We need a mobile robot that disinfects rooms with open UV-C lamps, about 150 a year. The buyer is a rental firm that sends units to clinics, hotels and care homes after an outbreak. They go in and out of vans, get knocked by trolleys and wiped with disinfectant, and are handled by people who have never seen one before. The robot finds its own way on level indoor floors, over 15 mm door sills, at 0.6 m/s or more. It must fit a 600 x 600 mm footprint, turn on the spot inside a 0.7 m circle, stand upright in a van (1.7 m at most) and weigh no more than 90 kg.

I want at least 150 W of lamps shining all round, using standard lamps that can be bought anywhere. It should also clean the room's air: 50 m³/h through H13 filters. It has to work four hours on a charge at 300 W. The firm's fleet runs on 25.6 V, and its docks have two sprung fingers 48 mm apart, 145 mm above the floor, giving 29 V at 10 A. Staff set it up on a screen on the robot. It must stop for people and stairs. The lamps must never burn with anyone in the room, and may be started only from the firm's door units: key, start button and door contact, on 868 MHz safety radio. Lamps, filters and batteries get changed on site, with hand tools and the robot upright.

We have a general workshop for machining, sheet metal, welding, woodwork and printing. Regular suppliers do castings, forgings, plastic and rubber mouldings, extrusions, formed and spun parts, springs, coatings and electronics.

## Design

**What the brief turns into**

- Energy: 300 W x 4 h = 1,200 Wh, with a fifth of the charge kept in reserve to get home: 1,200 / 0.8 = 1,500 Wh.
- Weight: I plan on 75 kg, or 736 N, with the centre of gravity about 350 mm up.
- Push on the tower: sideways, the robot tips about a tyre 194 mm from the middle. Nobody can load the head, 1,450 mm up, with much more than 736 x 194 / 1,450 = 98 N. I size the tower for 100 N.

**1. Six lamps, because of the van and a dead tube**

Standard 30 W T8 lamps are 895 mm long. Five give exactly 150 W and fall short when one dies; six give 180 W, and still 150 W with one out, provided that its two-lamp ballast keeps the other tube lit. The next length, 1,200 mm, would make the robot 1.8 m tall. With 895 mm lamps it is 1,500 mm. Collars cover 20 mm at each end, so 761 mm of every tube shines freely.

**2. One column for light, air and wires**

A separate air duct would shade some lamps. Instead the lamps stand on a 176 mm circle round a hexagonal aluminium column, 130 mm across flats. Its polished faces reflect, its middle carries air and two walled corners carry leads. Six guard rods stand between the lamps. A straight edge laid across two rods stays 1 mm off 26 mm glass.

At 100 N the column's foot sees 100 x 0.86 = 86 N m. Through six M5 screws on a 59 mm radius that is 2 x 86 / (6 x 0.059) = 490 N on the most loaded one, even if the rods carry nothing.

**3. Turning inside 0.7 m**

Drive wheels at the rear, 160 mm behind the middle, would swing the screen's corners round a 0.9 m circle. I put them on the centre line, with four swivel casters on a 240 x 320 mm pattern. The farthest corner is then √(128² + 271²) = 300 mm out, a 0.6 m circle.

**4. Keeping the tyres down on a sill**

With the front casters on a 15 mm sill, the body rises 15 x 180 / 320 = 8.4 mm at the drive axle. Rigidly mounted wheels would hang in the air. Each hub motor therefore sits on a trailing arm with 12.6 mm of travel down and 9.5 mm up.

- Spring: 4.1 N/mm x 32 mm = 131 N. With the weight of arm and motor, each tyre presses with about 180 N.
- Pivot: 42 mm above the floor and 92 mm ahead of the axle, so a newton of traction changes tyre load by only 42 / 92 = 0.46 N.
- Torque: 75 kg at 0.5 m/s² plus 2% rolling drag needs 52 N, or 2.3 N m a wheel. The motors give 6 N m rated and 18 N m peak. Driving forward at a friction of 0.6, the tyre's load grows to 180 / (1 - 0.6 x 0.46) = 249 N, and it slips at 0.6 x 249 x 0.0865 = 12.9 N m.
- No reducer: 0.6 m/s is 66 rpm, and the motor reaches 160.
- Bushes: the wheel stands 44 mm outside the arm. When a narrow strip puts all the weight on the tyres, the couple on two bushes 15 mm apart is 368 x 44 / 15 = 1,080 N, or 11 MPa on each 10 x 10 mm bush. Sintered bronze, as drawn, is commonly rated at 10 MPa moving and solid bronze at 25, so the bushes must become solid; wear is to be tested.

**5. Two batteries, one low**

One pack of 1,500 Wh, at the base's 170 x 80 mm section, would be 566 mm long and leave 17 mm at each end of the footprint for frame, skirt and sensors. I use two of 25.6 V 30 Ah: a flat one in the base and a taller one on the cabinet floor. Together they hold 1,536 Wh. Each has its own protection, 30 A fuse and isolator pole. Dock and charging socket feed the bus through ideal diodes, so the outside contacts are dead when undocked.

**6. A frame that carries, skins that can be replaced**

Rental knocks land on the skins, so the load goes through the frame: 6 mm steel chassis, six posts, 5 mm aluminium plate, four pillars, 5 mm steel floor, four posts and an 8 mm tower plate. The tower's six M6 bolts pass through the deck into that plate. The skirt is two halves that slide off fore and aft.

**7. Keeping unfiltered air out**

Air enters both cabinet sides, passes two H13 cassettes on the sides of a welded plenum, rises through the column and leaves by 120 slots in the head. The fan sits at the top, so any leak below it would draw in unfiltered air. The plenum has a foam gasket, and an O-ring squeezed from 4.5 to 3.5 mm seals the tower's foot. At 60 m³/h the speed through the filter windows is 60 / 3,600 / (2 x 0.206 x 0.090) = 0.45 m/s.

**8. People, stairs and light**

A laser scanner slows the robot to 0.1 m/s at 450 mm and stops it at 60 mm. It looks over a hand or foot near the floor, so the middle pair of front sonars slows the robot at 450 mm too. The front floor ranger looks 20° down from 131 mm and sees the floor 360 mm ahead of the skirt; the front casters run another 90 mm behind the skirt's face. An edge met at an angle may be seen only 380 mm before a caster reaches it. Braking at 1 m/s² after 0.1 s of delay, 0.75 m/s would take 0.75² / 2 + 0.075 = 0.36 m and leave 20 mm at a stair. Top speed is therefore 0.6 m/s: stopping in 0.6² / 2 + 0.06 = 0.24 m leaves 140 mm.

A two-channel safety relay cuts drives and lamps. Only the door unit arms the lamps, and they light after 10 s without movement in four presence sensors. A presence, an opened door or a lost radio link disarms them. The presence sensors miss a sleeper, so the relay also waits for a search button on the deck, pressed after a look round the room; each press counts for one arming, within a minute.

**How 150 a year are made**

- Flat plates, trays and straps: laser cut, then tapped or bent with an inside radius of one thickness.
- Cabinet shell: 1.2 mm steel, rolled and welded. Its outline is all arcs with 2 mm straights between.
- Posts and rods: sawn bar, tapped at the ends.
- Column: its own extrusion, about 120 m a year, with screw ports in the section.
- Skirt: thermoformed ASA with 3° draft; an injection tool this size isn't justified.
- Head: bowl and lid spun from 1.5 mm aluminium, so both are round.
- Foot ring, pillars, pins and collars: turned. Arms and axle caps: milled.
- Wheel covers, screen housing, horns and contact block: printed PA12, which takes curved backs without tools.
- Bumper: press-moulded EPDM.
- Bought: hub motors, casters, packs, driver, inverter, ballasts, lamps, filters, fan, computer, sensors and safety parts.

**Wires across joints that come apart**

Motor leads leave through the hollow axles with slack for the arms. Keyed power and signal plugs join base and cabinet. A floating connector with guide pins and a leading earth mates as the tower is lowered. Each skirt half has a service loop, so it can be plugged in while it stands 200 mm off.

**Assembly**

1. Fit clevises, casters, arms and motors to the chassis.
2. Add posts, battery tray, sensors and springs; close with the top plate and pillars.
3. Bolt on the cabinet frame; fit electrics, upper pack and trays.
4. Fit plenum and tower plate, then the shell with its deck.
5. Lower the wired tower, bolt it down and build the head.
6. Fit filters, rear door and screen.
7. Slide in the base pack; fit skirt halves and wheel covers.
8. Lower in the lamps and close the lid.

**Service, robot upright**

- Filters and upper pack: through the rear door.
- Lamps: upward, after lid and upper holders.
- Base pack: rearward, after wheel covers, rear skirt and strap. This is the slow one.

**Check against the brief**

- 150 a year: about three a week. No process here needs more volume, but the workshop's hours have to be added up.
- Footprint 600 x 600: met, 486 wide and 510 long without anti-tip feet.
- Turning circle 0.7 m: met, 0.6 m without those feet.
- Height 1.7 m: met, 1.5 m.
- Mass 90 kg: not shown. The 75 kg is a plan without brakes, feet or soft bumper; total the parts, then weigh the first unit.
- Lamps 150 W, all round, standard: met, 180 W. Dose at a distance is to be measured.
- Air 50 m³/h through H13: to be tested; I expect about 60.
- Four hours at 300 W: met by new packs, 1,536 x 0.8 / 300 = 4.1 h. The robot turns home at a fifth, so below 1,500 / 1,536 = 98% of capacity it falls short. That stays open: it takes larger packs, or the buyer must say what aged ones have to give.
- 25.6 V and dock: met, plates 48 mm apart at 145 mm. A full charge at 10 A takes about six hours.
- Speed 0.6 m/s: met, 0.6 m/s, with nothing over because of stairs.
- Sills of 15 mm: not met from rest at a square edge. With a friction of 0.6 the tyres climb 86.5 x (1 - cos 31°) = 12 mm; they need a compound that gives more than 0.68, or a run-up still to be calculated, and then a test. A narrow strip uses up the 9.5 mm of upward travel and briefly lifts the casters.
- Stopping for people and stairs: not met for a hand or foot below the scanner that only the corner sonars see, since those act at 60 mm, nor for anyone who leans into its way above the scanner; the rest to be tested. The corner sonars must slow the robot at 450 mm too, without halting it in doorways.
- Lamps started only from the door unit: provided for. Never on with people: still open, as someone lying still is found only by the search before each start. A sensor that detects breathing must be added; every interlock to be tested.
- Screen: met, but its middle is only 389 mm up, so staff must bend.
- Service on site: met, but a lamp needs 2.3 m of headroom to come out.
- Finding its own way: to be tested with the navigation software, which isn't part of the model.
- Trolley knocks: not shown; the blow that rods and lamps survive must be worked out, then tried.
- Disinfectant: wipe tests are due on bare aluminium, ASA and printed nylon.
- First-time users: the cabinet has no grips or handling labels yet, and needs both to keep hands off the tower.

**What keeps so tall a robot from release**

The model that follows lacks these changes and those asked for above, and each holds up its release:

- A forward push of (736 - 360) x 140 / 1,450 = 36 N at the head lifts the rear casters, and at most 736 x 140 / 1,450 = 71 N tips the robot over. A longer base would help but takes turning room. Move the robot by the cabinet, never by the tower. Fixed anti-tip feet must catch it on every side, within footprint and turning circle and clear of sills and dock; how hard a push they then bear has to be worked out, and the tower checked for it.
- There is no mechanical brake, so it is for level floors only. Van ramps aren't level: each drive wheel needs a spring-applied parking brake with a hand release, for which room must still be found, and ramps may be no steeper than 6°, so a van needs a tail lift. At the foot of such a ramp the tyres drop 180 x tan 3° = 9.4 mm and still grip, nose down, with 2 x 0.6 x (180 - 4.1 x 9.4) / (1 + 0.6 x 0.46) = 133 N against a pull of 736 x sin 6° = 77 N.
- The screen housing stands 29 mm ahead of the bumper, which only catches low obstacles and has no stroke to stop in. A new pair of sonars in the housing, for what juts out above the scanner, must slow the robot at 450 mm too; their beams have to be worked out, and their leads to the base, as the signal link has only one pole free. The bumper needs 0.1² / 2 + 0.01 = 0.015 m of soft stroke; a section that gives it, with a switch that closes at first touch, has to be worked out.

Weak spot not yet settled:

- Painted nylon near the lamps needs an ageing test; if it fails, the neck ring must be aluminium.

design.py (build123d, millimetres) builds the pieces and their assembly, and ends with product, the parts list, where each made piece names the folder of its shop programs. Its other words: bodies: what moves as one, the first standing still; joins: how the copies of a body hold; joints: a tree, each at 0 in the pose drawn; stops: copies that meet at the end of a range; rolls: how it runs on the floor; springs: their two ends; cables: drawn only; order: each copy with the way it comes from, and how far; show: about six seconds of the product at work; along: threaded on before the wire is fixed; yearly: how many are made in a year; spec: the ratings, loads, sizes and flows of such a product; drives: what moves each axis. Part 1 of 4:

FILE: design.py
"""UV-C disinfection robot: wheeled base, cabinet with screen, six-lamp tower and air head. The screen faces -y."""
from functools import cache
from math import acos, cos, degrees, radians, sin, sqrt, tan

from build123d import *


# Plan of base and cabinet: four side arcs and four corner arcs
SIDE_R, CORNER_R, SIDE_ARC = 540, 150, 11.5
ROLL_LAND = 2  # straight between two rolled arcs of the cabinet
FRONT, RIGHT, REAR, LEFT = 0, 90, 180, 270
CLEAR = {3: 3.4, 4: 4.5, 5: 5.5, 6: 6.6, 8: 9, 10: 11}  # clearance holes
LEAD_IN = 0.5  # chamfer of the bush seats
CLINCH_D, STANDOFF_D = 5.4, 4.2  # seats of the M4 clinch nuts and M3 standoffs
SLEEVE_D, SLEEVE_SEAT, SLEEVE_PROUD = 8, 8.3, 0.2  # brass sleeves carry the clamp of every live or earthed screw past printed nylon
LOCK_T = 0.5  # serrated washers of the earth points, as tightened

# Running gear
# The pivot lies low and far ahead, so traction changes the tyre's load little: it grips at rated torque, and all four casters stay down.
# Soft, long springs put nearly half the weight on the tyres, so that they push the casters up a sill; the rest keeps the casters down.
WHEEL_D, WHEEL_W, TRACK = 173, 45, 388  # 6.5 inch hub motors
AXLE_D, AXLE_FLATS, AXLE_END, AXLE_ROOM = 17, 14, 132, 3  # its inner end swings clear of the chassis
CASTER_D, CASTER_W, CASTER_TRAIL, CASTER_BASE = 63.5, 25, 20, (240, 320)  # as far out as they can swivel inside the skirt
CASTER_PLATE, CASTER_HOLES = (60, 3), 46
ARM_X, ARM_W, ARM_R, ARM_TAIL, ARM_WINDOW = 150, 25, 12, (62, 10), (-50, 40)  # length and thickness of the tail; y of the opening in the chassis
DROOP, BUMP = 7.6, 6.1  # degrees; 12.6 down and 9.5 up at the wheel keep it driving over a 20 mm step
PIVOT_Y, PIVOT_Z, PIN_D, BUSH_D, BUSH_FLANGE = -92, 42, 10, 12, 1
CLEVIS_T, CLEVIS_L, CLEVIS_GAP, CLEVIS_PITCH, CLEVIS_NOSE = 5, 45, 27.6, 13, 14  # bent from flat bar 45 x 5
CAP_L, CAP_H, CAP_GAP, CAP_HOLES, CAP_TAIL = 56, 32, 1, 40, 50
SPRING_D, SPRING_WIRE, SPRING_COILS, SPRING_FREE, SPRING_SCREW = 25, 2.5, 8.5, 90, 18  # 4.1 N/mm, 132 N as fitted; depth of its seat screw's thread
BUFFER, DROOP_PAD, BUFFER_Y = (15, 10, 6), (12, 3), 50  # rubber stops under and on the chassis: diameter, height, stud

# Base frame
CHASSIS_Z, CHASSIS_T, CHASSIS_INSET = 86, 6, 15
BASE_TOP_Z, BASE_TOP_T = 177, 5
POST, POST_X, POST_Y = 30, 112, (-26, 100, -100)  # 30 x 30 slot 8 profile
PILLAR_AF, PILLAR_NECK, PILLAR_PILOT, PILLAR_STUD = 24, 18, (12, 3), 20
WASHER = (21, 4)  # DIN 7349 for M8
PACK, BASE_PACK, BASE_PACK_Y = (176, 186, 140), (170, 290, 80), 45  # 25.6 V 30 Ah each; the base's is flat, and slides out to the rear
PACK_PLUG, BASE_PLUG, PACK_GRIP = (55, 110), (55, 69), (56, 18, 16)  # x and height of the power plug, with the data plug opposite; the base pack's grip
SHEET_T, STRAP_PLAY, STRAP_W, STRAP_FOOT, BASE_STRAP_Z, BASE_STRAP_FOOT = 2, 0.5, 40, 25, 133, 32
TRAY_SIDE, TRAY_END, TRAY_STOP = 45, 110, 100  # the battery tray: height and end of its side walls, width of its front wall
PACK_GUIDE, PACK_GUIDE_X = (20, 250, 2.5), 60  # slide strips under the top plate keep the pack down
TRAY_TAB, TRAY_EAR, TRAY_LUG = (68, -112), (99, 124), 16  # its screws at the front and the rear, clear of the caster plates, and the width of their lugs
PAD, PAD_GAP, PACK_STRAP_Y, PACK_STRAP_X, PACK_STRAP_ARM = (40, 150, 5), 3.5, 40, 105, 20  # the foam on each pack is squeezed 30%
DRIVER, DRIVER_Y = (130, 92, 31), 5  # on the base's top plate
SENSOR_BOARD, SENSOR_BOARD_Y, BOARD_T, BOARD_EDGE, STANDOFF_L = (140, 70), -158, 1.6, 4.5, 12
BASE_FUSE, LOOM_WAY_Y, MOTOR_WAY, POWER_WAY = (128, 160), -115, (110, 60), (128, 146)  # grommets in the top plate, clear of the pack
FLOOR_SENSOR, FLOOR_SENSOR_Y, DROP_RUN, DROP_INSET = (22, 16, 20), -205, 220, 29  # a drop sensor lies outboard of each caster
BRACKET_RUNS = {FRONT: 272, REAR: 42}  # the front pair lies beyond the bumper's ends
BRACKET_W, BRACKET_LEG, BRACKET_T, BRACKET_GAP, BRACKET_WASHER = 16, 32, 4, 0.2, 1
PLUG_X, PLUG_Y, HATCH = 50, 128, 150  # plugs between base and cabinet, and the skirt's opening for them
LINK_D, SIGNAL_D, SOCKET_D, POLE_PITCH = 32, 20, 24, 12  # power link, signal link and charging socket differ in size
CONTACT_Z, CONTACT_BLOCK, CONTACT, CONTACT_GAP, CONTACT_SEAT = 145, (126, 34), (30, 18), 48, 2.5  # charging contacts
CONTACT_STACK, LUG_L, LUG_TURN = (10, 1, 0.8, 1), 15, 30  # sleeve, washer, ring terminal and spring washer behind each plate

# Skirt
SKIRT_Z, SKIRT_DECK, SKIRT_TOP, SKIRT_T, SKIRT_DRAFT, SKIRT_EDGE = 38, 190, 230, 3, 3, 8  # the top clears the cabinet even where it stays 5 thick
REVEAL_Z, REVEAL = 180, (1.5, 1)  # the seam below the scanner gap: its lower edge, width and depth
WEDGE_TIP, WEDGE_SIDE = -142, 26  # y where the scanner gap ends, in the middle and at the sides
SEAM_Y, SEAM_GAP = 36, 0.6  # the skirt parts behind the wheel covers
ARCH = (116, 95)  # opening for the hub behind each wheel cover
LIDAR_Y, LIDAR_D, LIDAR_H, LIDAR_HOLES = -182, 55, 41, 30
LIDAR_WAY, LIDAR_PLAY = 74, 1.5  # the skirt's slot behind the scanner
SONAR_D, SONAR_GAP, SONAR_RUN, SONAR_Z, SONAR_FRONT_Z = 15, 24, 198, 142, 104
HORN_W, HORN_H, HORN_RUN, HORN_Z, HORN_FRONT_Z = 28, 15, 266, 146, 131
RANGER_DIP, RANGER = 20, (14, 12, 5, 9)  # the floor rangers look this far below level; their case and barrel
REAR_SENSOR_Z, REAR_HORN_RUN, REAR_SONAR_RUN = 204, 40, 130  # for backing onto the dock
BUMPER_Z, BUMPER_R, BUMPER_SUNK, BUMPER_RUN = 57, 9.5, 2.5, 240
BUMPER_GROOVE, BUMPER_LEAD = (9, 4.5), 90
COVER_X, COVER_TOP, COVER_KNEE, COVER_T = 243, 186, 138, 2.5
COVER_HALF = (84, 88, 44)  # half widths at the bottom, the axle and the top
COVER_SCREWS, COVER_SEAT = ((46, 164), (72, 54)), 3  # run and height; length under the head

# Cabinet
CAB_Z, DECK_Z, DECK_T, SHELL_T, CAB_TOP_T = 233, 573, 2, 1.2, 1.5
DECK_SIDE, DECK_SEAM = (166, 244, 12), 1.5  # the side panels that carry the stop buttons: inner edge, length, corner radius
VENT_D, VENT_COLUMNS, VENT_ROWS, VENT_PITCH, VENT_Z = 5, 15, 23, (15, 12.5), 396
PANEL_RUN, PANEL_Z, PANEL_T, PANEL_EDGE, PANEL_LAP = 176, (266, 547), 1.5, 6.5, 16
PANEL_SCREW_RUN, PANEL_SCREW_GAP = 126, 123
DOOR_RUNS, DOOR_Z, DOOR_SCREW_RUN = (137, 192), (240, 356, 566), 65  # a T: the pack passes below, the filters above
HOUSING, HOUSING_AT, HOUSING_TILT, HOUSING_T = (256, 184), (0, -258, 394), 8, 3
SCREEN_VIEW, SCREEN_BODY, SCREEN_DROP = (197, 135), (208, 146, 22), 5
SCREEN_SCREWS, SCREEN_BOSS, HOUSING_SCREWS, PANEL_WINDOW = (226, 60), 8, (236, 128), (216, 160)
ANTENNA, ANTENNA_AT = (14, 40, 1), (-30, -14)  # inside the plastic housing: size, height and depth
STOP_X, STOP_D, STOP_HOLE = 217, 32, 22.3  # 22 mm panel hole
SEARCH_SPOT = (-173, -173)  # the search button, in the deck's front corner, clear of tower plate and post
FLOOR_Z, FLOOR_T, CAB_POSTS = 237, 5, (352, 270)
TOWER_PLATE, WELL_D = (392, 310, 8), 222
WELL_SEAL, WELL_SEAT = (230, 4.5), 240  # O-ring between tower plate and foot ring, squeezed 22%
PLENUM, PLENUM_T, PLENUM_FLANGE, PLENUM_HOLES = (250, 232, 150), 1.5, 20, (140, 252)
RIM_GASKET, RIM_WASHER = (3, 6), (15, 2)  # the foam on the plenum's rim, and its lap; the washers stop it at a third
FILTER, FILTER_PLAY, FILTER_WINDOW, FILTER_FLANGE = (230, 110, 30), 0.5, (206, 90), 16
FILTER_SCREWS, FILTER_PITCH, FILTER_ROWS = 4, 64, 132  # a row in each flange of the holder keeps the plenum's wall flat under the foam
GASKET, GASKET_GAP, FILTER_FREE, FILTER_RAMP = 3, 2, 3, (20, 14)  # the foam slides in free; ramp (angle, length) and latch then squeeze it by a third
FILTER_TAB, LATCH_T, LATCH_EAR, LATCH_WEDGE = (18, 30, 1.5, 21), 4, (12, 30), (6, 14)  # pull tab and its height; reach and width of the ear; flat and whole length of the wedge
GROMMET_D, SIGNAL_GATE, LAMP_GATE, GATE_PITCH = 26, (98, 490), (100, 448), 4.2  # where the leads enter the plenum, front and rear
LAMP_LEAD, SIGNAL_LEAD = 2.8, 3
TRAY_Z, TRAY_SHOULDER, TRAY_NECK, TRAY_EDGE = (270, 540), 427, 176, 15
TRAY_ARCH = ((300, 372), (188, 408))  # widths and heights of the rear tray's arch, which passes the pack and its strap
WAY_SIDE, WAY_LOW, WAY_HIGH = 125, 310, 380  # grommets in the front tray
BALLAST, BALLAST_Z, POWER_BOARD, POWER_BOARD_Z = (150, 34, 28), (520, 484, 448), (160, 110), 335
COMPUTER, COMPUTER_Z, RELAY, RELAY_SPOT = (130, 120, 38), 466, (112, 99, 45), (-173, 42)
RADIO, RADIO_SPOT, STOP_PLUG, STOP_PLUG_SPOT = (60, 30, 24), (-50, -130), (44, 22, 20), (-112, 180)
INVERTER, INVERTER_X = (180, 88, 55), 172
FLOOR_EARTH, TOWER_EARTH, SHELL_EARTH = (205, 108), (178, 60), (0, 200)
TRAY_EARTHS = [(x, 419) for x in (-102, 102, 0)]  # behind the rear door: for the leads of floor, tower and shell
END_EARTH, LID_EARTH = (31, -54), (36, -84)  # on both end plates of the tower, and the lid
STUD = (10, 5.5, 0.8)  # M4 weld stud: length, flange diameter and thickness
CONTACTOR, CONTACTOR_X, CONTACTOR_Y = (44, 40, 52), -175, (-94, -50)
FUSE_BOX, FUSE_BLOCK, TRAY_FUSE, DIODE, DIODE_SPOT = (44, 22, 20), (44, 36, 20), (128, 396), (44, 22, 14), (108, -75)
COOLER, SPEAKER, GRILLE_AT = (60, 25, 50), (50, 22), (72, -190)
CHEEK_RUN, CHEEK_Z = 165, (275, 325)  # the switches sit in the shell beside the door
CHEEK_PORTS = {"Isolator": (CHEEK_RUN, CHEEK_Z[1], 22), "Reset button": (CHEEK_RUN, CHEEK_Z[0], 22), "Power button": (-CHEEK_RUN, CHEEK_Z[1], 22), "Charge socket": (-CHEEK_RUN, CHEEK_Z[0], SOCKET_D)}

# Tower
FOOT_D, FOOT_H, FOOT_BOLT_R = 276, 18, 127.5
FOOT_RECESS, FOOT_COUNTERBORE = 228, (11, 8.5)
LAMPS, LAMP_R, LAMP_D, LAMP_L = 6, 88, 26, 895  # 30 W T8 tubes with G13 caps
COLLAR_D, COLLAR_H, COLLAR_BORE = 32, 20, 29  # T8 glass is 28 at most
COLLAR_FLANGE, COLLAR_MOUTH, HOLDER_HOLES, HOLDER_FLANGE = (36, 2), 1.5, 46, 4
ROD_R, ROD = 108, (10, 18)
COLUMN_AF, COLUMN_T = 130, 2.2
PORT_R, CHANNEL_X, WAY_X, WAY_D, DUCT_D = 59, 52, 61, 16, 80  # screw ports, wire channels and air duct
TOP_Z, TOP_T, TOP_D = 1392, 6, 258
# The tower's plug enters its socket as the tower is lowered; both hang on spacers in the plenum
COUPLER_X, COUPLER_SPACER, COUPLER_T, COUPLER_HOLES = -66, 100, 4, 102
COUPLER_FLANGE, COUPLER_BODY, COUPLER_NOSE, COUPLER_PINS = (34, 116), (30, 72), (24, 66, 14), (6, 84, 22)  # guide pins: diameter, pitch, length
PLUG_BACK, SOCKET_BACK, SHROUD_H = 12, 26, 10  # how far the cases reach from their flanges
PLUG_HANGERS, SOCKET_SPAN, SOCKET_PLATE_W, HANGER_EDGE = [(-31, -54), (-31, 54), (-94, 0)], 208, 54, 8

# Head
NECK_H, NECK_D = 15, 270
NECK_T, NECK_BOLT_R, PIR, PIR_R, PIR_HOLES, PIR_LENS = 2.5, 121, (28, 7, 9), 120, 21, 9
PIR_DIP = 30  # with a 120 degree lens each sees from above level down to the floor beside the skirt
BOWL_HOLE, BOWL_KNEE, RIM_Z, HEAD_D, HEAD_T = 224, (142, 1422), 1460, 386, 1.5
LID_PLAY = 1.5  # all round the bowl's lip
SLOTS, SLOT_W, SLOT_R = 120, 3, (144, 180)
LID_R, LID_FLAT, LID_DROP = 24, 100, 11
EYE_Z, EYE = 1481, (30, 8)
CAMERA_Y, CAMERA_HOLES = -168, 22
SPACER_R, LID_SPACER, FAN_SPACER, FAN_MOUNT = 88, 100, 55, 15
FAN_D, FAN_H, FAN_HOLES_R, INLET_H, INLET_HOLES_R = 120, 46, 18, 24.5, 48  # the inlet ring ends inside the impeller's shroud, short of its blades

AXLE_Z = WHEEL_D / 2
CHASSIS_TOP = CHASSIS_Z + CHASSIS_T
BASE_TOP = BASE_TOP_Z + BASE_TOP_T
BASE_PACK_Z = CHASSIS_TOP + SHEET_T
PACK_FRONT, PACK_REAR = BASE_PACK_Y - BASE_PACK[1] / 2, BASE_PACK_Y + BASE_PACK[1] / 2
STRAP_ROOT = POST_Y[1] + POST / 2
STRAP_DEPTH = PACK_REAR + PAD_GAP - STRAP_ROOT
CAP_TOP = AXLE_Z + CAP_GAP / 2 + CAP_H
CLEVIS_Y = PIVOT_Y + CLEVIS_L / 2 - CLEVIS_NOSE
FLOOR_TOP = FLOOR_Z + FLOOR_T
SHELL_TOP = DECK_Z - DECK_T
PLATE_TOP = SHELL_TOP - CAB_TOP_T
PLATE_Z = PLATE_TOP - TOWER_PLATE[2]
PLENUM_TOP = PLATE_Z - RIM_WASHER[1]
PLENUM_Z = PLENUM_TOP - PLENUM[2]
FILTER_X = (PLENUM[1] - FILTER[0]) / 2  # its end lies flush with the plenum's rear wall
SLIDE_DEPTH = GASKET_GAP + FILTER[2] + FILTER_FREE
FOOT_TOP = DECK_Z + FOOT_H
TOWER_L = TOP_Z - FOOT_TOP
PLUG_PLATE_Z = FOOT_TOP - TOP_T - COUPLER_SPACER - COUPLER_T
SOCKET_Z = PLATE_Z - COUPLER_SPACER
NECK_Z = TOP_Z + TOP_T
LAMP_SUNK = (LAMP_L - TOWER_L) / 2 - TOP_T  # depth of each holder's cup
BOWL_Z = NECK_Z + NECK_H
BOWL_LIP = HEAD_D / 2 - HEAD_T - LID_PLAY
FAN_PLATE_Z = NECK_Z + FAN_SPACER + FAN_MOUNT
HEIGHT = NECK_Z + LID_SPACER + STUD[2] + HEAD_T
ON, UNDER = (Align.CENTER, Align.CENTER, Align.MIN), (Align.CENTER, Align.CENTER, Align.MAX)
FLIP, CUT = Rot(180, 0, 0), Mode.SUBTRACT


def polar(r, angle):
    return r * cos(radians(angle)), r * sin(radians(angle))


def ring(r, count, start=0):
    return [polar(r, start + 360 * k / count) for k in range(count)]


def grid(w, h, x=0, y=0):
    """The corners of a w by h pattern about x, y; a size of 0 gives a pair."""
    return [(x + i, y + j) for i in sorted({-w / 2, w / 2}) for j in sorted({-h / 2, h / 2})]


def both(*spots):
    return [(s * x, y) for x, y in spots for s in (-1, 1)]


def up(spots, z):
    return [Pos(x, y, z) for x, y in spots]


def down(spots, z):
    return [Pos(x, y, z) * FLIP for x, y in spots]


def within(places, inner):
    return [a * b for a in places for b in inner]


def flat_spots(places):
    return [(p.position.X, p.position.Y) for p in places]


def on_plan(run, offset=0, land=ROLL_LAND):
    """Point and heading of the outline, run along it from the middle of the front."""
    arc, far = radians(SIDE_ARC), abs(run)
    corner = (SIDE_R - CORNER_R) * sin(arc) + land * cos(arc)
    centre = (SIDE_R - CORNER_R) * cos(arc) - land * sin(arc) - corner
    if far <= SIDE_R * arc:
        a = far / SIDE_R
        x, y = (SIDE_R + offset) * sin(a), centre - (SIDE_R + offset) * cos(a)
    else:
        a = arc + max(far - SIDE_R * arc - land, 0) / CORNER_R
        x, y = corner + (CORNER_R + offset) * sin(a), -corner - (CORNER_R + offset) * cos(a)
    return (x, y, degrees(a)) if run >= 0 else (-x, y, -degrees(a))


def plan(offset=0, land=ROLL_LAND):
    """The outline of the body, offset outward."""
    x, y, _ = on_plan(-SIDE_R * radians(SIDE_ARC), offset, land)
    with BuildSketch() as outline:
        with BuildLine():
            at, way = Vector(x, y), Vector(polar(1, -SIDE_ARC))
            for radius, turn in [(SIDE_R, 2 * SIDE_ARC), (CORNER_R, 90 - 2 * SIDE_ARC)] * 4:
                arc = JernArc(at, way, radius + offset, turn)
                at, way = arc @ 1, arc % 1
                if land:
                    at = Line(at, at + way * land) @ 1
        make_face()
    return outline.sketch


def band(run, inner, outer, land=ROLL_LAND):
    """The strip between two offsets of the outline, run to each side of the front, with square ends."""
    edge = [on_plan(r, o, land)[:2] for r, o in ((-run, -60), (-run, 120), (0, 200), (run, 120), (run, -60))]
    with BuildSketch() as strip:
        add(plan(outer, land))
        add(plan(inner, land), mode=CUT)
        Polygon(*edge, align=None, mode=Mode.INTERSECT)
    return strip.sketch


def wall_patch(run, z0, z1, inner, outer, corner=0):
    """A curved rectangle on the front of the cabinet."""
    with BuildPart() as patch:
        extrude(Pos(0, 0, z0) * band(run, inner, outer), z1 - z0, dir=(0, 0, 1))
        if corner:
            ends = patch.edges().filter_by(GeomType.LINE).filter_by(lambda e: abs(e.length - outer + inner) < 0.001)
            fillet(ends, corner)
    return patch.part


def on_wall(side, run, z, offset=0):
    """A place on the cabinet's wall: x runs along it, y up and z outward."""
    x, y, heading = on_plan(run, offset)
    return Rot(0, 0, side) * Location((x, y, z), (0, 0, heading)) * Rot(90, 0, 0)


def skirt_offset(z):
    return -(z - SKIRT_Z) * tan(radians(SKIRT_DRAFT))


def on_skirt(side, run, z, offset=0):
    """The same on the skirt, which leans in by its draft."""
    x, y, heading = on_plan(run, skirt_offset(z), 0)
    return Rot(0, 0, side) * Location((x, y, z), (0, 0, heading)) * Rot(90 - SKIRT_DRAFT, 0, 0) * Pos(0, 0, offset)


def skirt_cone(offset=0, z0=SKIRT_Z, z1=SKIRT_DECK):
    """The drafted body on which skirt, covers and bumper lie."""
    with BuildPart() as cone:
        extrude(Pos(0, 0, z0) * plan(skirt_offset(z0) + offset, 0), z1 - z0, taper=SKIRT_DRAFT)
    return cone.part


def folded(points, t):
    """The section of a sheet along its middle line, bent with an inside radius of one thickness."""
    with BuildSketch() as section:
        with BuildLine():
            FilletPolyline(*points, radius=1.5 * t)
        trace(line_width=t)
    return section.sketch


def hat(span, height, foot, t):
    """A hat section that stands on y = 0, by its inside span and height."""
    x = (span + t) / 2
    return folded([(-x - t / 2 - foot, t / 2), (-x, t / 2), (-x, height + t / 2), (x, height + t / 2), (x, t / 2), (x + t / 2 + foot, t / 2)], t)


def channel(span, floor, rim, t):
    """A U section by its inside span, the height of its floor's middle and that of its rims."""
    x = (span + t) / 2
    return folded([(-x, rim), (-x, floor), (x, floor), (x, rim)], t)


def pierced(outline, holes):
    """An outline less round holes, given as (diameter, spots)."""
    with BuildSketch() as blank:
        add(outline)
        for d, spots in holes:
            with Locations(spots):
                Circle(d / 2, mode=CUT)
    return blank.sketch


def turned(*points):
    """A solid turned about z from its half section (r, z)."""
    with BuildPart() as body:
        with BuildSketch(Plane.XZ):
            Polygon(*points, align=None)
        revolve(axis=Axis.Z)
    return body.part


def ears(unit, pair=True):
    """The screw holes of a bought case: one or two in the flange at each end."""
    return grid(unit[0] + 12, (unit[1] - 24) * pair)


def board_holes(board):
    return grid(board[0] - 2 * BOARD_EDGE, board[1] - 2 * BOARD_EDGE)


# Patterns that several pieces share
SIDES = {"left": -1, "right": 1}
CASTERS = grid(*CASTER_BASE)
CASTER_BOLTS = [spot for x, y in CASTERS for spot in grid(CASTER_HOLES, CASTER_HOLES, x, y)]
BASE_POSTS = both(*[(POST_X, y) for y in POST_Y])
PILLARS = BASE_POSTS[:4]
CLEVIS_HOLES = [(0, k * CLEVIS_PITCH) for k in (-1, 0, 1)]
CLEVIS_BOLTS = both(*[(ARM_X, CLEVIS_Y + y) for _, y in CLEVIS_HOLES])
TRAY_BOLTS, STRAP_BOLTS = both(TRAY_TAB, TRAY_EAR), both((POST_X, 0))
BASE_STRAP_AT = Location((0, STRAP_ROOT, BASE_STRAP_Z), (-90, 0, 0))
PACK_STRAP_BOLTS = both((PACK_STRAP_X, PACK_STRAP_Y))
SPRINGS, BUFFERS, BASE_WAYS = both((ARM_X, 0)), both((ARM_X, BUFFER_Y)), [(0, LOOM_WAY_Y)] + both(MOTOR_WAY, POWER_WAY)
SIGNAL_SPOT, LINK_SPOT = both((PLUG_X, PLUG_Y))
DRIVER_AT, SENSOR_BOARD_AT = Location((0, DRIVER_Y, BASE_TOP), (0, 0, 90)), Pos(0, SENSOR_BOARD_Y, CHASSIS_Z + STANDOFF_L)
DRIVER_BOLTS = flat_spots(within([DRIVER_AT], up(ears(DRIVER), 0)))
FLOOR_SENSOR_AT = Pos(0, FLOOR_SENSOR_Y, CHASSIS_Z) * FLIP
DROP_SENSORS = [on_wall(side, s * DROP_RUN, CHASSIS_Z, -DROP_INSET) * Rot(90, 0, 0) for side, way in ((FRONT, 1), (REAR, -1)) for s in (-way, way)]
BASE_DIODE_AT, BASE_FUSE_AT = [Location((x, y, CHASSIS_TOP), (0, 0, 90)) for x, y in both(BASE_FUSE)]
CHASSIS_UNITS = (within([FLOOR_SENSOR_AT, *DROP_SENSORS], up(ears(FLOOR_SENSOR, False), 0))
                 + within([BASE_FUSE_AT], up(ears(FUSE_BOX, False), 0)) + within([BASE_DIODE_AT], up(ears(DIODE, False), 0)))
LIDAR_AT = Pos(0, LIDAR_Y, BASE_TOP)
LIDAR_BOLTS = grid(LIDAR_HOLES, LIDAR_HOLES, 0, LIDAR_Y)
BRACKET_WALLS = [(side, s * run, BUMPER_Z) for side, run in BRACKET_RUNS.items() for s in (-1, 1)]
BRACKETS = [on_skirt(*wall, -SKIRT_T - BRACKET_GAP) * Rot(SKIRT_DRAFT - 90, 0, 0) for wall in BRACKET_WALLS]
BRACKET_BOLT = (0, BRACKET_LEG - 9)
BRACKET_BOLTS = flat_spots(within(BRACKETS, [Pos(BRACKET_BOLT)]))
FRONT_SONARS = [on_skirt(FRONT, r, z) for r, z in grid(SONAR_GAP, 0, 0, SONAR_FRONT_Z) + grid(2 * SONAR_RUN, SONAR_GAP, 0, SONAR_Z)]
FRONT_HORNS = [on_skirt(FRONT, r, z) for r, z in [(0, HORN_FRONT_Z)] + both((HORN_RUN, HORN_Z))]
REAR_SONARS, REAR_HORNS = [[on_skirt(REAR, r, z) for r, z in both((run, REAR_SENSOR_Z))] for run in (REAR_SONAR_RUN, REAR_HORN_RUN)]
SONARS, RANGER_HORNS = FRONT_SONARS + REAR_SONARS, FRONT_HORNS + [on_skirt(REAR, 0, REAR_SENSOR_Z)]
RANGER_SEAT = Location((0, 0, -4), (RANGER_DIP + SKIRT_DRAFT, 0, 0))
COVER_NUTS = [on_skirt(side, r, z) for side in (LEFT, RIGHT) for r, z in both(*COVER_SCREWS)]
CONTACT_AT = on_skirt(REAR, 0, CONTACT_Z)
CONTACT_FIXINGS = [on_skirt(REAR, r, z) for r, z in grid(CONTACT_BLOCK[0] - 14, 0, 0, CONTACT_Z)]
DOOR_PATCHES = [(run, low, DOOR_Z[2]) for run, low in zip(DOOR_RUNS, DOOR_Z)]
PANEL_SPOTS = {FRONT: [(r, z) for r in (-PANEL_SCREW_RUN, 0, PANEL_SCREW_RUN) for z in (PANEL_Z[0] + PANEL_EDGE, PANEL_Z[1] - PANEL_EDGE)] + grid(2 * (PANEL_RUN - PANEL_EDGE), PANEL_SCREW_GAP, 0, sum(PANEL_Z) / 2),
               REAR: both((DOOR_SCREW_RUN, DOOR_Z[0] + PANEL_EDGE), (PANEL_SCREW_RUN, DOOR_Z[2] - PANEL_EDGE), *[(run - PANEL_EDGE, sum(DOOR_Z[k:k + 2]) / 2) for k, run in enumerate(DOOR_RUNS)])}
VENTS = [((c - VENT_COLUMNS // 2) * VENT_PITCH[0], VENT_Z + (r - (VENT_ROWS + c % 2 - 1) / 2) * VENT_PITCH[1]) for c in range(VENT_COLUMNS) for r in range(VENT_ROWS + c % 2)]
SCREEN_FACE = Location(HOUSING_AT, (90 - HOUSING_TILT, 0, 0))
SCREEN_AT = SCREEN_FACE * Pos(0, -SCREEN_DROP, -HOUSING_T)
HOUSING_SPOTS = grid(*HOUSING_SCREWS, 0, HOUSING_AT[2])
TRAYS = [Rot(0, 0, side) * Location((0, -(CAB_POSTS[1] + POST) / 2 - SHEET_T, 0), (90, 0, 0)) for side in (FRONT, REAR)]
TRAY_FIXINGS = [[(x, z) for x, _ in grid(CAB_POSTS[0], 0) for z in (TRAY_Z[0] + TRAY_EDGE, top - TRAY_EDGE)] for top in (TRAY_Z[1], TRAY_SHOULDER)]
TRAY_WAYS = both((WAY_SIDE, WAY_LOW)) + [SIGNAL_GATE, (-WAY_SIDE, WAY_HIGH)]
INVERTER_AT, RELAY_AT, DIODE_AT, STOP_PLUG_AT = [Location((x, y, FLOOR_TOP), (0, 0, 90)) for x, y in ((INVERTER_X, 0), RELAY_SPOT, DIODE_SPOT, STOP_PLUG_SPOT)]
RADIO_AT = Pos(*RADIO_SPOT, FLOOR_TOP)
CONTACTORS = [Pos(CONTACTOR_X, y, FLOOR_TOP) for y in CONTACTOR_Y]  # for the lamps, for the drives
COOLER_AT, SPEAKER_AT = up(both(GRILLE_AT), FLOOR_TOP)
FLOOR_UNITS = (within([INVERTER_AT], up(ears(INVERTER), 0)) + within([RELAY_AT], up(ears(RELAY), 0)) + within(CONTACTORS, up(ears(CONTACTOR, False), 0))
               + within([DIODE_AT], up(ears(DIODE, False), 0)) + within([SPEAKER_AT], up(ears(SPEAKER, False), 0))
               + within([RADIO_AT], up(ears(RADIO, False), 0)) + within([STOP_PLUG_AT], up(ears(STOP_PLUG, False), 0)))
FRONT_UNITS = [(x, y + COMPUTER_Z) for x, y in ears(COMPUTER)]
TRAY_FUSES = both(TRAY_FUSE)  # the pack's fuse, the fuse block
REAR_UNITS = [(x, z) for z in BALLAST_Z for x, _ in ears(BALLAST, False)] + [(x + middle, z) for (middle, z), box in zip(TRAY_FUSES, (FUSE_BOX, FUSE_BLOCK)) for x, _ in ears(box, False)]
TRAY_NUTS = [FRONT_UNITS, REAR_UNITS + TRAY_EARTHS]
POWER_BOARD_AT = TRAYS[0] * Location((0, POWER_BOARD_Z, STANDOFF_L - SHEET_T), (0, 0, 180))
FILTERS = [Rot(0, 0, side) * Location((0, -PLENUM[0] / 2, PLENUM_Z + PLENUM[2] / 2), (90, 0, turn)) for side, turn in ((LEFT, 180), (RIGHT, 0))]  # x points to the rear
FILTER_BOLTS = [spot for k in range(FILTER_SCREWS) for spot in grid(0, FILTER_ROWS, (k - (FILTER_SCREWS - 1) / 2) * FILTER_PITCH)]
LATCH_FIXINGS = within(FILTERS, [Location((PLENUM[1] / 2, 0, -LATCH_EAR[0]), (0, 90, 0))])
PLENUM_WAYS = [Rot(0, 0, side) * Location((x, -PLENUM[1] / 2, z), (90, 0, 0)) for side, (x, z) in ((FRONT, SIGNAL_GATE), (REAR, LAMP_GATE))]
SIGNAL_LANES, LAMP_LANES = ring(3.6, 3), [(GATE_PITCH * (column - 1.5), GATE_PITCH * (1 - row)) for row in range(3) for column in range(4)]
EARTH_LANE = (0, -2 * GATE_PITCH)
COUPLER_BOLTS, SOCKET_HANGERS = grid(0, COUPLER_HOLES, COUPLER_X), grid(0, SOCKET_SPAN, COUPLER_X)
LAMP_SEATS = [Rot(0, 0, 30 + 360 * k / LAMPS) * Location((LAMP_R, 0, 0), (0, 0, 90)) for k in range(LAMPS)]
LAMP_ENDS = within([Pos(0, 0, FOOT_TOP - TOP_T)], within(LAMP_SEATS, [FLIP])) + within([Pos(0, 0, NECK_Z)], LAMP_SEATS)
HOLDER_BOLTS = flat_spots(within(LAMP_SEATS, up(grid(HOLDER_HOLES, 0), 0)))
FOOT_BOLTS, RODS, PORTS, WAYS = ring(FOOT_BOLT_R, 6, 30), ring(ROD_R, LAMPS), ring(PORT_R, 6, 30), ring(WAY_X, 2)
END_HOLES = [(DUCT_D, [(0, 0)]), (COLLAR_D + 0.4, flat_spots(LAMP_SEATS)), (WAY_D, WAYS), (CLEAR[5], RODS + PORTS), (3, HOLDER_BOLTS), (4, [END_EARTH])]
NECK_BOLTS, LID_SPACERS, FAN_SPACERS = ring(NECK_BOLT_R, 4, 45), ring(SPACER_R, 3), ring(SPACER_R, 3, 60)
PIRS = [Rot(0, 0, side) * Pos(0, -PIR_R, NECK_Z) for side in (FRONT, RIGHT, REAR, LEFT)]
PIR_BOLTS = flat_spots(within(PIRS, up(grid(PIR_HOLES, 0), 0)))
INLET_BOLTS, FAN_BOLTS = ring(INLET_HOLES_R, 4, 45), ring(FAN_HOLES_R, 3)
CAMERA_AT = Location((0, CAMERA_Y, EYE_Z), (-90, 0, 0))

# Sockets on the two boards: x, y and ways
SENSOR_SOCKETS = {"front loom": (24, 27, 13), "rear loom": (-10, 27, 7), "floor sensor": (0, -28, 3), "front left drop": (-61, -16, 3), "front right drop": (61, -16, 3),
                  "rear left drop": (-50, 27, 3), "rear right drop": (61, 12, 3), "driver": (-33, 27, 5), "link": (-61, 8, 11), "charge": (51, 27, 4)}
POWER_SOCKETS = {"supply": (71, -34, 2), "head fan": (-71, -32, 3), "computer": (-71, -4, 2), "safety relay": (71, -12, 4), "cooling fan": (30, 48, 2), "link": (71, 22, 4), "button": (-71, 30, 2)}


# ---- Base frame and suspension

@cache
def make_chassis_plate():
    with BuildPart() as plate:
        with BuildSketch(mode=Mode.PRIVATE) as blank:
            add(plan(-CHASSIS_INSET, 0))
            with Locations(both((TRACK / 2 + 23, 0))):
                RectangleRounded(100, WHEEL_D + 20, 6, mode=CUT)
            with Locations(both((ARM_X + 10, sum(ARM_WINDOW) / 2))):
                RectangleRounded(2 * (ARM_X + 10 - AXLE_END + AXLE_ROOM), ARM_WINDOW[1] - ARM_WINDOW[0], 6, mode=CUT)
            with Locations(both((AXLE_END - 8, 0))):
                SlotOverall(44, 22, mode=CUT)  # way for the motor lead
        holes = [(6, CASTER_BOLTS), (CLEAR[8], BASE_POSTS), (CLEAR[5], CLEVIS_BOLTS), (5, TRAY_BOLTS + BRACKET_BOLTS),
                 (4, flat_spots(CHASSIS_UNITS) + BUFFERS),
                 (STANDOFF_D, flat_spots(within([SENSOR_BOARD_AT], up(board_holes(SENSOR_BOARD), 0)))), (10, flat_spots([FLOOR_SENSOR_AT, *DROP_SENSORS]))]
        extrude(pierced(blank.sketch, holes), CHASSIS_T)
    return plate.part


@cache
def make_base_top_plate():
    with BuildPart() as plate:
        with BuildSketch(mode=Mode.PRIVATE) as blank:
            add(plan(-CHASSIS_INSET - 2, 0))
            with Locations(both((TRACK / 2 + 23, 0))):
                RectangleRounded(100, 110, 6, mode=CUT)
        holes = [(CLEAR[8], BASE_POSTS), (CLEAR[10], SPRINGS), (CLEAR[3], LIDAR_BOLTS), (14, [(0, LIDAR_Y)]), (GROMMET_D, BASE_WAYS), (4, DRIVER_BOLTS)]
        extrude(pierced(blank.sketch, holes), BASE_TOP_T)
    return plate.part


def post_section():
    """30 x 30 profile with four 8 mm slots and a core hole for M8."""
    half = POST / 2
    with BuildSketch() as section:
        RectangleRounded(POST, POST, 2)
        slot = [(half + 1, 4.1), (half - 2.2, 4.1), (half - 2.2, 8.2), (half - 4.8, 8.2), (half - 9, 4)]
        with PolarLocations(0, 4):
            Polygon(*slot, *[(x, -y) for x, y in reversed(slot)], align=None, mode=CUT)
        Circle(6.8 / 2, mode=CUT)
    return section.sketch


def post(length):
    with BuildPart() as bar:
        extrude(post_section(), length)
        with Locations(Pos(0, 0, length), FLIP):
            Cylinder(4, 20, align=UNDER, mode=CUT)
    return bar.part


@cache
def make_base_post():
    return post(BASE_TOP_Z - CHASSIS_TOP)


@cache
def make_cabinet_post():
    return post(PLATE_Z - FLOOR_TOP)


@cache
def make_pillar():
    """Screws into a base post, bears the skirt on its hexagon and locates the cabinet by its pilot."""
    shoulder, seat = SKIRT_TOP - SKIRT_T - BASE_TOP, FLOOR_Z - BASE_TOP
    pilot, top = PILLAR_PILOT[0] / 2, seat + PILLAR_PILOT[1]
    with BuildPart() as pillar:
        with BuildSketch():
            RegularPolygon(PILLAR_AF / 2, 6, major_radius=False)
        extrude(amount=shoulder)
        add(turned((0, shoulder), (PILLAR_NECK / 2, shoulder), (PILLAR_NECK / 2, seat), (pilot, seat), (pilot, top - 0.5), (pilot - 0.5, top), (0, top)))
        add(turned((0, 0), (3.1, 0), (3.1, -3), (4, -3), (4, 1 - PILLAR_STUD), (3, -PILLAR_STUD), (0, -PILLAR_STUD)))
        with Locations((0, 0, top)):
            Cylinder(4, 18, align=UNDER, mode=CUT)
            Cylinder(6.8 / 2, 23, align=UNDER, mode=CUT)
    return pillar.part


@cache
def make_battery_tray():
    """Lies on the chassis. Its side walls guide the pack in from the rear, past the leads, and its front wall stops it."""
    span, t = BASE_PACK[0] + 2 * STRAP_PLAY, SHEET_T
    with BuildPart() as tray:
        with BuildSketch(mode=Mode.PRIVATE) as floor:
            with Locations((0, PACK_REAR)):
                Rectangle(span - 2 * t, BASE_PACK[1] - t, align=(Align.CENTER, Align.MAX))
            with Locations((0, TRAY_EAR[1])):
                SlotCenterToCenter(2 * TRAY_EAR[0], TRAY_LUG)
            with Locations(both((TRAY_TAB[0], PACK_FRONT))):
                SlotCenterToCenter(2 * (PACK_FRONT - TRAY_TAB[1]), TRAY_LUG, 90)
        extrude(pierced(floor.sketch, [(CLEAR[5], TRAY_BOLTS)]), t)
        extrude(Plane.XZ.offset(-TRAY_END) * channel(span, t / 2, TRAY_SIDE, t), TRAY_END - PACK_FRONT - t, dir=(0, -1, 0))
        extrude(Plane.YZ * folded([(PACK_FRONT - t / 2, TRAY_SIDE), (PACK_FRONT - t / 2, t / 2), (0, t / 2)], t), TRAY_STOP / 2, both=True)
    return tray.part


@cache
def make_base_strap():
    """Screwed to the rear posts from behind; its foam presses the pack against the tray's front wall."""
    with BuildPart() as strap:
        extrude(Plane.XZ * hat(BASE_PACK[0] + 2 * STRAP_PLAY, STRAP_DEPTH, BASE_STRAP_FOOT, SHEET_T), STRAP_W / 2, both=True)
        with Locations(up(STRAP_BOLTS, SHEET_T)):
            Hole(CLEAR[5] / 2, SHEET_T)
    return strap.part


@cache
def make_clevis():
    """Hangs under the chassis, with its pin near its front end."""
    pin = CHASSIS_Z - PIVOT_Z
    with BuildPart() as clevis:
        extrude(Plane.XZ * channel(CLEVIS_GAP, CLEVIS_T / 2, pin + CLEVIS_NOSE, CLEVIS_T), CLEVIS_L / 2, both=True)
        with Locations(Location((0, CLEVIS_Y - PIVOT_Y, pin), (0, 90, 0))):
            Cylinder(PIN_D / 2, 2 * CLEVIS_GAP, mode=CUT)
        with Locations(up(CLEVIS_HOLES, CLEVIS_T)):
            Hole(2.5, CLEVIS_T)
    return clevis.part


def stop_face(level, angle, *ys):
    """Points, about the axle, of a face that lies flat at that level once the arm has swung by the angle."""
    return [(y, PIVOT_Z - AXLE_Z + (level - PIVOT_Z - (y - PIVOT_Y) * sin(radians(angle))) / cos(radians(angle))) for y in ys]


def arm_outline():
    """The swing arm from the side, about the axle; at full bump its tail lies flat on the buffer."""
    pivot, shoulder = Vector(PIVOT_Y, PIVOT_Z - AXLE_Z), (-CAP_L / 2, -CAP_GAP / 2)
    root, tip = stop_face(CHASSIS_Z - BUFFER[1], BUMP, CAP_L / 2, ARM_TAIL[0])
    heel = (tip[0], tip[1] - ARM_TAIL[1])

    def tangent(corner, side):
        reach = Vector(corner) - pivot
        return pivot + reach.normalized().rotate(Axis.Z, side * degrees(acos(ARM_R / reach.length))) * ARM_R

    with BuildSketch() as outline:
        with BuildLine():
            Polyline(tangent(heel, -1), heel, tip, root, (CAP_L / 2, -CAP_GAP / 2), shoulder, tangent(shoulder, 1))
            ThreePointArc(tangent(shoulder, 1), pivot - Vector(ARM_R, 0), tangent(heel, -1))
        make_face()
        fillet(outline.vertices().sort_by_distance((*root, 0))[0], 7)
    return outline.sketch


def cap_outline():
    """The same for the cap; at full droop its tail lies flat on the pad."""
    top = CAP_TOP - AXLE_Z
    root, tip = stop_face(CHASSIS_TOP + DROOP_PAD[1], -DROOP, CAP_L / 2, CAP_TAIL)
    with BuildSketch() as outline:
        Polygon((-CAP_L / 2, CAP_GAP / 2), (CAP_L / 2, CAP_GAP / 2), root, tip, (CAP_TAIL, top), (-CAP_L / 2, top), align=None)
        fillet(outline.vertices().sort_by_distance((*root, 0))[0], 7)
    return outline.sketch


@cache
def make_swing_arm():
    with BuildPart() as arm:
        extrude(Plane.YZ * arm_outline(), ARM_W / 2, both=True)
        with Locations(Location((0, PIVOT_Y, PIVOT_Z - AXLE_Z), (0, 90, 0))):
            Cylinder(BUSH_D / 2, ARM_W, mode=CUT)
        chamfer(arm.edges().filter_by(GeomType.CIRCLE).filter_by(lambda e: abs(e.radius - BUSH_D / 2) < 0.01), LEAD_IN)
        Box(ARM_W, AXLE_D + 0.1, AXLE_FLATS, mode=CUT)  # seat for the flats of the motor's axle
        with Locations(up(grid(0, CAP_HOLES), -CAP_GAP / 2)):
            Cylinder(3, 17, align=UNDER, mode=CUT)
            Cylinder(2.5, 21, align=UNDER, mode=CUT)
    return arm.part


@cache
def make_axle_cap():
    with BuildPart() as cap:
        extrude(Plane.YZ * cap_outline(), ARM_W / 2, both=True)
        Box(ARM_W, AXLE_D + 0.1, AXLE_FLATS, mode=CUT)
        with Locations(grid(0, CAP_HOLES)):
            Hole(CLEAR[6] / 2)
        with Locations((0, 0, CAP_TOP - AXLE_Z)):
            Cylinder(5, SPRING_SCREW, align=UNDER, mode=CUT)
            Cylinder(8.5 / 2, SPRING_SCREW + 3, align=UNDER, mode=CUT)
    return cap.part


PIN_GRIP = CLEVIS_GAP + 2 * CLEVIS_T + 0.6
PIN_SECTION = [(0, 3), (7.5, 3), (8, 2.5), (8, 0), (PIN_D / 2 - 0.02, 0), (PIN_D / 2 - 0.02, -PIN_GRIP), (4, -PIN_GRIP), (4, -PIN_GRIP - 1.05),
               (PIN_D / 2 - 0.02, -PIN_GRIP - 1.05), (PIN_D / 2 - 0.02, -PIN_GRIP - 3.2), (PIN_D / 2 - 0.8, -PIN_GRIP - 4), (0, -PIN_GRIP - 4)]  # groove for DIN 6799 8


@cache
def make_pivot_pin():
    return turned(*PIN_SECTION)


@cache
def make_spring():
    with BuildPart() as spring:
        Cylinder(SPRING_D / 2, BASE_TOP_Z - CAP_TOP, align=ON)
        Hole(SPRING_D / 2 - SPRING_WIRE)
    return spring.part


@cache
def make_skirt_bracket():
    """About its screw in the skirt; the upright leg leans with the draft."""
    lean, top = tan(radians(SKIRT_DRAFT)), CHASSIS_Z - BRACKETS[0].position.Z - BRACKET_T / 2
    with BuildPart() as bracket:
        extrude(Plane.YZ * folded([(BRACKET_T / 2 - 10 * lean, -10), (BRACKET_T / 2 + top * lean, top), (BRACKET_LEG, top)], BRACKET_T), BRACKET_W / 2, both=True)
        with Locations(Rot(90 - SKIRT_DRAFT, 0, 0)):
            Cylinder(CLINCH_D / 2, 3 * BRACKET_T, mode=CUT)
        with Locations((*BRACKET_BOLT, top)):
            Cylinder(CLEAR[5] / 2, 3 * BRACKET_T, mode=CUT)
    return bracket.part


# ---- Skirt and its fittings

@cache
def skirt_body(wall=0, z0=SKIRT_Z):
    """The skirt's outer form, or the room inside a wall: a drum, and the wedge behind the scanner gap."""
    half, root = -on_plan(0, 0, 0)[1], SKIRT_DECK - 2 * SKIRT_EDGE
    with BuildPart() as wedge:
        with BuildSketch(Plane.XY.offset(root)) as foot:
            add(plan(skirt_offset(root), 0))
            Polygon((0, WEDGE_TIP), (2 * half, 2 * WEDGE_SIDE - WEDGE_TIP), (0, 4 * half), (-2 * half, 2 * WEDGE_SIDE - WEDGE_TIP), align=None, mode=Mode.INTERSECT)
            fillet(foot.vertices().sort_by(Axis.Y)[0], 20)
            fillet(foot.vertices().filter_by(lambda v: abs(v.X) > 200 and v.Y < WEDGE_SIDE), 14)
            if wall:
                offset(amount=-wall)
        extrude(amount=SKIRT_TOP - wall - root, taper=SKIRT_DRAFT)
        fillet(wedge.edges().group_by(Axis.Z)[-1], SKIRT_EDGE - wall)
    with BuildPart() as body:
        add(skirt_cone(-wall, z0, SKIRT_DECK - wall))
        fillet(body.edges().group_by(Axis.Z)[-1], SKIRT_EDGE - wall)
        add(wedge.part)
    return body.part


LIDAR_SLOT = Pos(0, LIDAR_Y + LIDAR_WAY / 2) * SlotCenterToCenter(LIDAR_WAY, LIDAR_D + 2 * LIDAR_PLAY, 90)
PILLAR_SLOTS = [Pos(x, sum(POST_Y[:2]) / 2) * SlotCenterToCenter(POST_Y[1] - POST_Y[0], PILLAR_NECK + 1, 90) for x, _ in PILLARS[:2]]
SKIRT_HATCH = Pos(0, PLUG_Y + 20) * RectangleRounded(HATCH, PLUG_Y + 20 - SEAM_Y + 6, 5, align=(Align.CENTER, Align.MAX))
SKIRT_HOLES = [(HORN_H + 1, within(RANGER_HORNS + REAR_HORNS, up([(0, 0)] + grid(HORN_W - HORN_H - 1, 0), 0))), (SONAR_D, SONARS + within([CONTACT_AT], up(grid(CONTACT_GAP, 0), 0))),
               (5, COVER_NUTS + CONTACT_FIXINGS + [on_skirt(FRONT, BUMPER_LEAD, BUMPER_Z)]), (CLEAR[4], [on_skirt(*wall) for wall in BRACKET_WALLS])]


@cache
def whole_skirt():
    with BuildPart() as skirt:
        add(skirt_body())
        add(skirt_body(SKIRT_T, SKIRT_Z - 1), mode=CUT)
        with Locations((0, 0, SKIRT_Z)):
            Box(2 * COVER_X, *ARCH, align=ON, mode=CUT)
        for d, places in SKIRT_HOLES:
            with Locations(places):
                Cylinder(d / 2, 4 * SKIRT_T, mode=CUT)
    return skirt.part

def reveal_floor():
    return plan(skirt_offset(REVEAL_Z) - REVEAL[1], 0)


def skirt_half(way, openings):
    """Each half slides on along y, under the fitted cabinet."""
    with BuildPart() as half:
        add(whole_skirt())
        split(bisect_by=Plane((0, SEAM_Y + way * SEAM_GAP / 2, 0), z_dir=(0, way, 0)))
        with BuildSketch(Plane.XY.offset(SKIRT_TOP - 2 * SKIRT_T)):
            add(openings)
        extrude(amount=3 * SKIRT_T, mode=CUT)
    return half.part


@cache
def make_front_skirt():
    """The scanner stands on the frame; the slot passes it as the skirt slides on."""
    with BuildPart() as skirt:
        add(skirt_half(-1, PILLAR_SLOTS))
        extrude(Pos(0, 0, BASE_TOP) * LIDAR_SLOT, SKIRT_TOP - BASE_TOP, mode=CUT)
        with BuildSketch(Plane.XY.offset(REVEAL_Z)):
            add(plan(0, 0))
            add(reveal_floor(), mode=CUT)
        extrude(amount=REVEAL[0], mode=CUT)
    return skirt.part


@cache
def make_rear_skirt():
    return skirt_half(1, [*PILLAR_SLOTS, SKIRT_HATCH])


@cache
def cover_body(wall=0):
    low, mid, high = (w - wall for w in COVER_HALF)
    bottom, top, face = SKIRT_Z - wall, COVER_TOP - wall, COVER_X - wall
    with BuildPart() as body:
        with BuildSketch(Plane.YZ.offset(TRACK / 2)) as outline:
            with BuildLine():
                ThreePointArc((low, bottom), (mid, AXLE_Z), (high, top))
                ThreePointArc((-low, bottom), (-mid, AXLE_Z), (-high, top))
                Line((high, top), (-high, top))
                Line((low, bottom), (-low, bottom))
            make_face()
            fillet(outline.vertices().group_by(Axis.Y)[-1], 20 - wall)
        extrude(amount=60)
        with BuildSketch(Plane.XZ) as section:
            Polygon((0, 0), (face, 0), (face, COVER_KNEE), (face - 13, COVER_KNEE + 60), (0, COVER_KNEE + 60), align=None)
            fillet(section.vertices().filter_by(lambda v: abs(v.Y - COVER_KNEE) < 1), 40 - wall)
        extrude(amount=120, both=True, mode=Mode.INTERSECT)
        rim = [e for f in body.faces().filter_by(lambda f: f.normal_at().X > 0.8) for e in f.edges()]
        fillet([e for e in rim if sum(e.is_same(k) for k in rim) == 1 and e.center().Z > bottom + 1], 7 - wall)
    return body.part


@cache
def make_wheel_cover():
    """As it sits on the right side."""
    screws = COVER_NUTS[4:]
    with BuildPart() as cover:
        add(cover_body())
        add(cover_body(COVER_T), mode=CUT)
        with Locations(within(screws, [Pos(0, 0, 0.8)])):
            Cylinder(5.5, 20, align=ON)
        add(cover_body(), mode=Mode.INTERSECT)
        add(skirt_cone(0.1, SKIRT_Z - 5), mode=CUT)
        with Locations(within(screws, [Pos(0, 0, 0.8 + COVER_SEAT)])):
            Cylinder(3.3, 20, align=ON, mode=CUT)
            Cylinder(CLEAR[3] / 2, 5, align=UNDER, mode=CUT)
    return cover.part


@cache
def bumper_body():
    lean, side = skirt_offset(BUMPER_Z) - BUMPER_SUNK, SIDE_R * radians(SIDE_ARC)
    with BuildPart() as body:
        with BuildLine() as path:
            for a, b in ((-BUMPER_RUN, -side), (-side, side), (side, BUMPER_RUN)):
                ThreePointArc(*[(*on_plan(run, lean, 0)[:2], BUMPER_Z) for run in (a, (a + b) / 2, b)])
        with BuildSketch(Plane(path.wire() @ 0, z_dir=path.wire() % 0)):
            Circle(BUMPER_R)
        sweep(path=path.wire())
        for end in body.faces().filter_by(GeomType.PLANE):
            with BuildSketch(Plane(end.center(), x_dir=(0, 0, 1), z_dir=end.normal_at())):
                Circle(BUMPER_R)
                split(bisect_by=Plane.XZ)
            revolve(axis=Axis(end.center(), (0, 0, 1)))
    return body.part


def bumper_groove():
    lean = skirt_offset(BUMPER_Z)
    with BuildPart() as groove:
        extrude(Pos(0, 0, BUMPER_Z) * band(BUMPER_RUN - 4, lean - 2, lean + BUMPER_GROOVE[1], 0), BUMPER_GROOVE[0] / 2, both=True)
    return groove.part


@cache
def make_bumper():
    with BuildPart() as bumper:
        add(bumper_body())
        add(skirt_cone(), mode=CUT)
        add(bumper_groove(), mode=CUT)
    return bumper.part


def dished_window(seat):
    """A horn in the skirt, bored along the sensor in its throat."""
    with BuildPart() as horn:
        with BuildSketch():
            SlotOverall(HORN_W + 3, HORN_H + 3)
        extrude(amount=0.8)
        with BuildSketch():
            SlotOverall(HORN_W - 0.3, HORN_H - 0.3)
        extrude(amount=-9)
        with BuildSketch(Plane.XY.offset(0.8)):
            SlotOverall(HORN_W - 1, HORN_H - 1)
        extrude(amount=-5.3, taper=35, mode=CUT)
        with Locations(seat):
            Cylinder(3.05, 24, mode=CUT)
    return horn.part


@cache
def make_horn():
    """For an infrared docking receiver."""
    return dished_window(Location())


@cache
def make_ranger_horn():
    """Aims a floor ranger at the floor ahead."""
    return dished_window(RANGER_SEAT)


@cache
def make_contact_block():
    """Its two bosses pass through the rear of the skirt; the dock's sprung fingers meet its two plates. It lies captive round their sleeves, outside the clamp."""
    with BuildPart() as block:
        with BuildSketch(Plane.XY.offset(-4)):
            RectangleRounded(*CONTACT_BLOCK, 6)
        extrude(amount=CONTACT_SEAT + 6)
        add(CONTACT_AT.inverse() * skirt_cone(0.8), mode=CUT)
        with BuildSketch(Plane.XY.offset(2)), Locations(grid(CONTACT_GAP, 0)):
            Circle(SONAR_D / 2 - 0.4)
        extrude(amount=CONTACT_SEAT - 2 - CONTACT_STACK[0] + SLEEVE_PROUD)
        with Locations([CONTACT_AT.inverse() * at * Pos(0, 0, 0.8 + COVER_SEAT) for at in CONTACT_FIXINGS]):
            Cylinder(3.3, 6, align=ON, mode=CUT)
            Cylinder(CLEAR[3] / 2, 6, align=UNDER, mode=CUT)
        with Locations(grid(CONTACT_GAP, 0)):
            Hole(SLEEVE_SEAT / 2)
        with BuildSketch(Plane.XY.offset(CONTACT_SEAT)), Locations(grid(CONTACT_GAP, 0)):
            RectangleRounded(CONTACT[0] + 0.5, CONTACT[1] + 0.5, 3)
        extrude(amount=2, mode=CUT)
    return block.part


@cache
def make_contact_plate():
    with BuildPart() as plate:
        with BuildSketch():
            RectangleRounded(*CONTACT, 3)
        extrude(amount=4)
        with Locations((0, 0, 4)):
            CounterSinkHole(CLEAR[4] / 2, 4.5, counter_sink_angle=90)
    return plate.part


# ---- Cabinet

GRILLE = [(0, 0)] + ring(10, 6) + ring(20, 12, 15)


@cache
def make_cabinet_floor():
    with BuildPart() as floor:
        holes = [(PILLAR_PILOT[0] + 0.4, PILLARS), (CLEAR[8], grid(*CAB_POSTS)), (LINK_D + 0.5, [LINK_SPOT]), (SIGNAL_D + 0.5, [SIGNAL_SPOT]), (5, PACK_STRAP_BOLTS),
                 (4, [FLOOR_EARTH] + flat_spots(FLOOR_UNITS + within([COOLER_AT], up(grid(COOLER[2], COOLER[2]), 0)))),
                 (6, flat_spots(within([COOLER_AT, SPEAKER_AT], up(GRILLE, 0))))]
        extrude(pierced(plan(-SHELL_T - 0.6), holes), FLOOR_T)
    return floor.part


@cache
def make_pack_strap():
    """Holds the cabinet's pack down, and fore and aft by two arms."""
    inside = PACK[2] + PAD_GAP
    with BuildPart() as strap:
        extrude(Plane.XZ.offset(-PACK_STRAP_Y) * hat(PACK[0] + 2 * STRAP_PLAY, inside, STRAP_FOOT, SHEET_T), STRAP_W / 2, both=True)
        extrude(Plane.YZ * channel(PACK[1] + 2 * STRAP_PLAY, inside + SHEET_T / 2, inside - PACK_STRAP_ARM, SHEET_T), STRAP_W / 2, both=True)
        with Locations(up(PACK_STRAP_BOLTS, SHEET_T)):
            Hole(CLEAR[5] / 2, SHEET_T)
    return strap.part


def equipment_tray(k, shoulder, holes=(), arch=()):
    """The front (0) or rear (1) tray; above its shoulder it is narrow, so that the filters slide past."""
    with BuildPart() as tray:
        with BuildSketch(mode=Mode.PRIVATE) as blank:
            with Locations((0, TRAY_Z[0])):
                for wide, top in ((CAB_POSTS[0] + POST, shoulder), (TRAY_NECK, TRAY_Z[1])):
                    RectangleRounded(wide, top - TRAY_Z[0], 8, align=(Align.CENTER, Align.MIN))
            for wide, top in arch:
                RectangleRounded(wide, top, 3, align=(Align.CENTER, Align.MIN), mode=CUT)
        extrude(pierced(blank.sketch, [(CLEAR[5], TRAY_FIXINGS[k]), (CLINCH_D, TRAY_NUTS[k]), *holes]), -SHEET_T)
    return tray.part


@cache
def make_computer_tray():
    return equipment_tray(0, TRAY_Z[1], [(GROMMET_D, TRAY_WAYS), (STANDOFF_D, [(x, y + POWER_BOARD_Z) for x, y in board_holes(POWER_BOARD)])])


@cache
def make_ballast_tray():
    """Stays in place, with its wiring, while the pack is drawn out through its arch."""
    return equipment_tray(1, TRAY_SHOULDER, arch=TRAY_ARCH)


@cache
def make_tower_plate():
    with BuildPart() as plate:
        with BuildSketch(mode=Mode.PRIVATE) as blank:
            RectangleRounded(*TOWER_PLATE[:2], 20)
        extrude(pierced(blank.sketch, [(WELL_D, [(0, 0)]), (6, FOOT_BOLTS), (4, grid(*PLENUM_HOLES) + SOCKET_HANGERS + [TOWER_EARTH])]), TOWER_PLATE[2])
        with Locations(up(grid(*CAB_POSTS), TOWER_PLATE[2])):
            CounterSinkHole(CLEAR[8] / 2, 9, counter_sink_angle=90)
    return plate.part
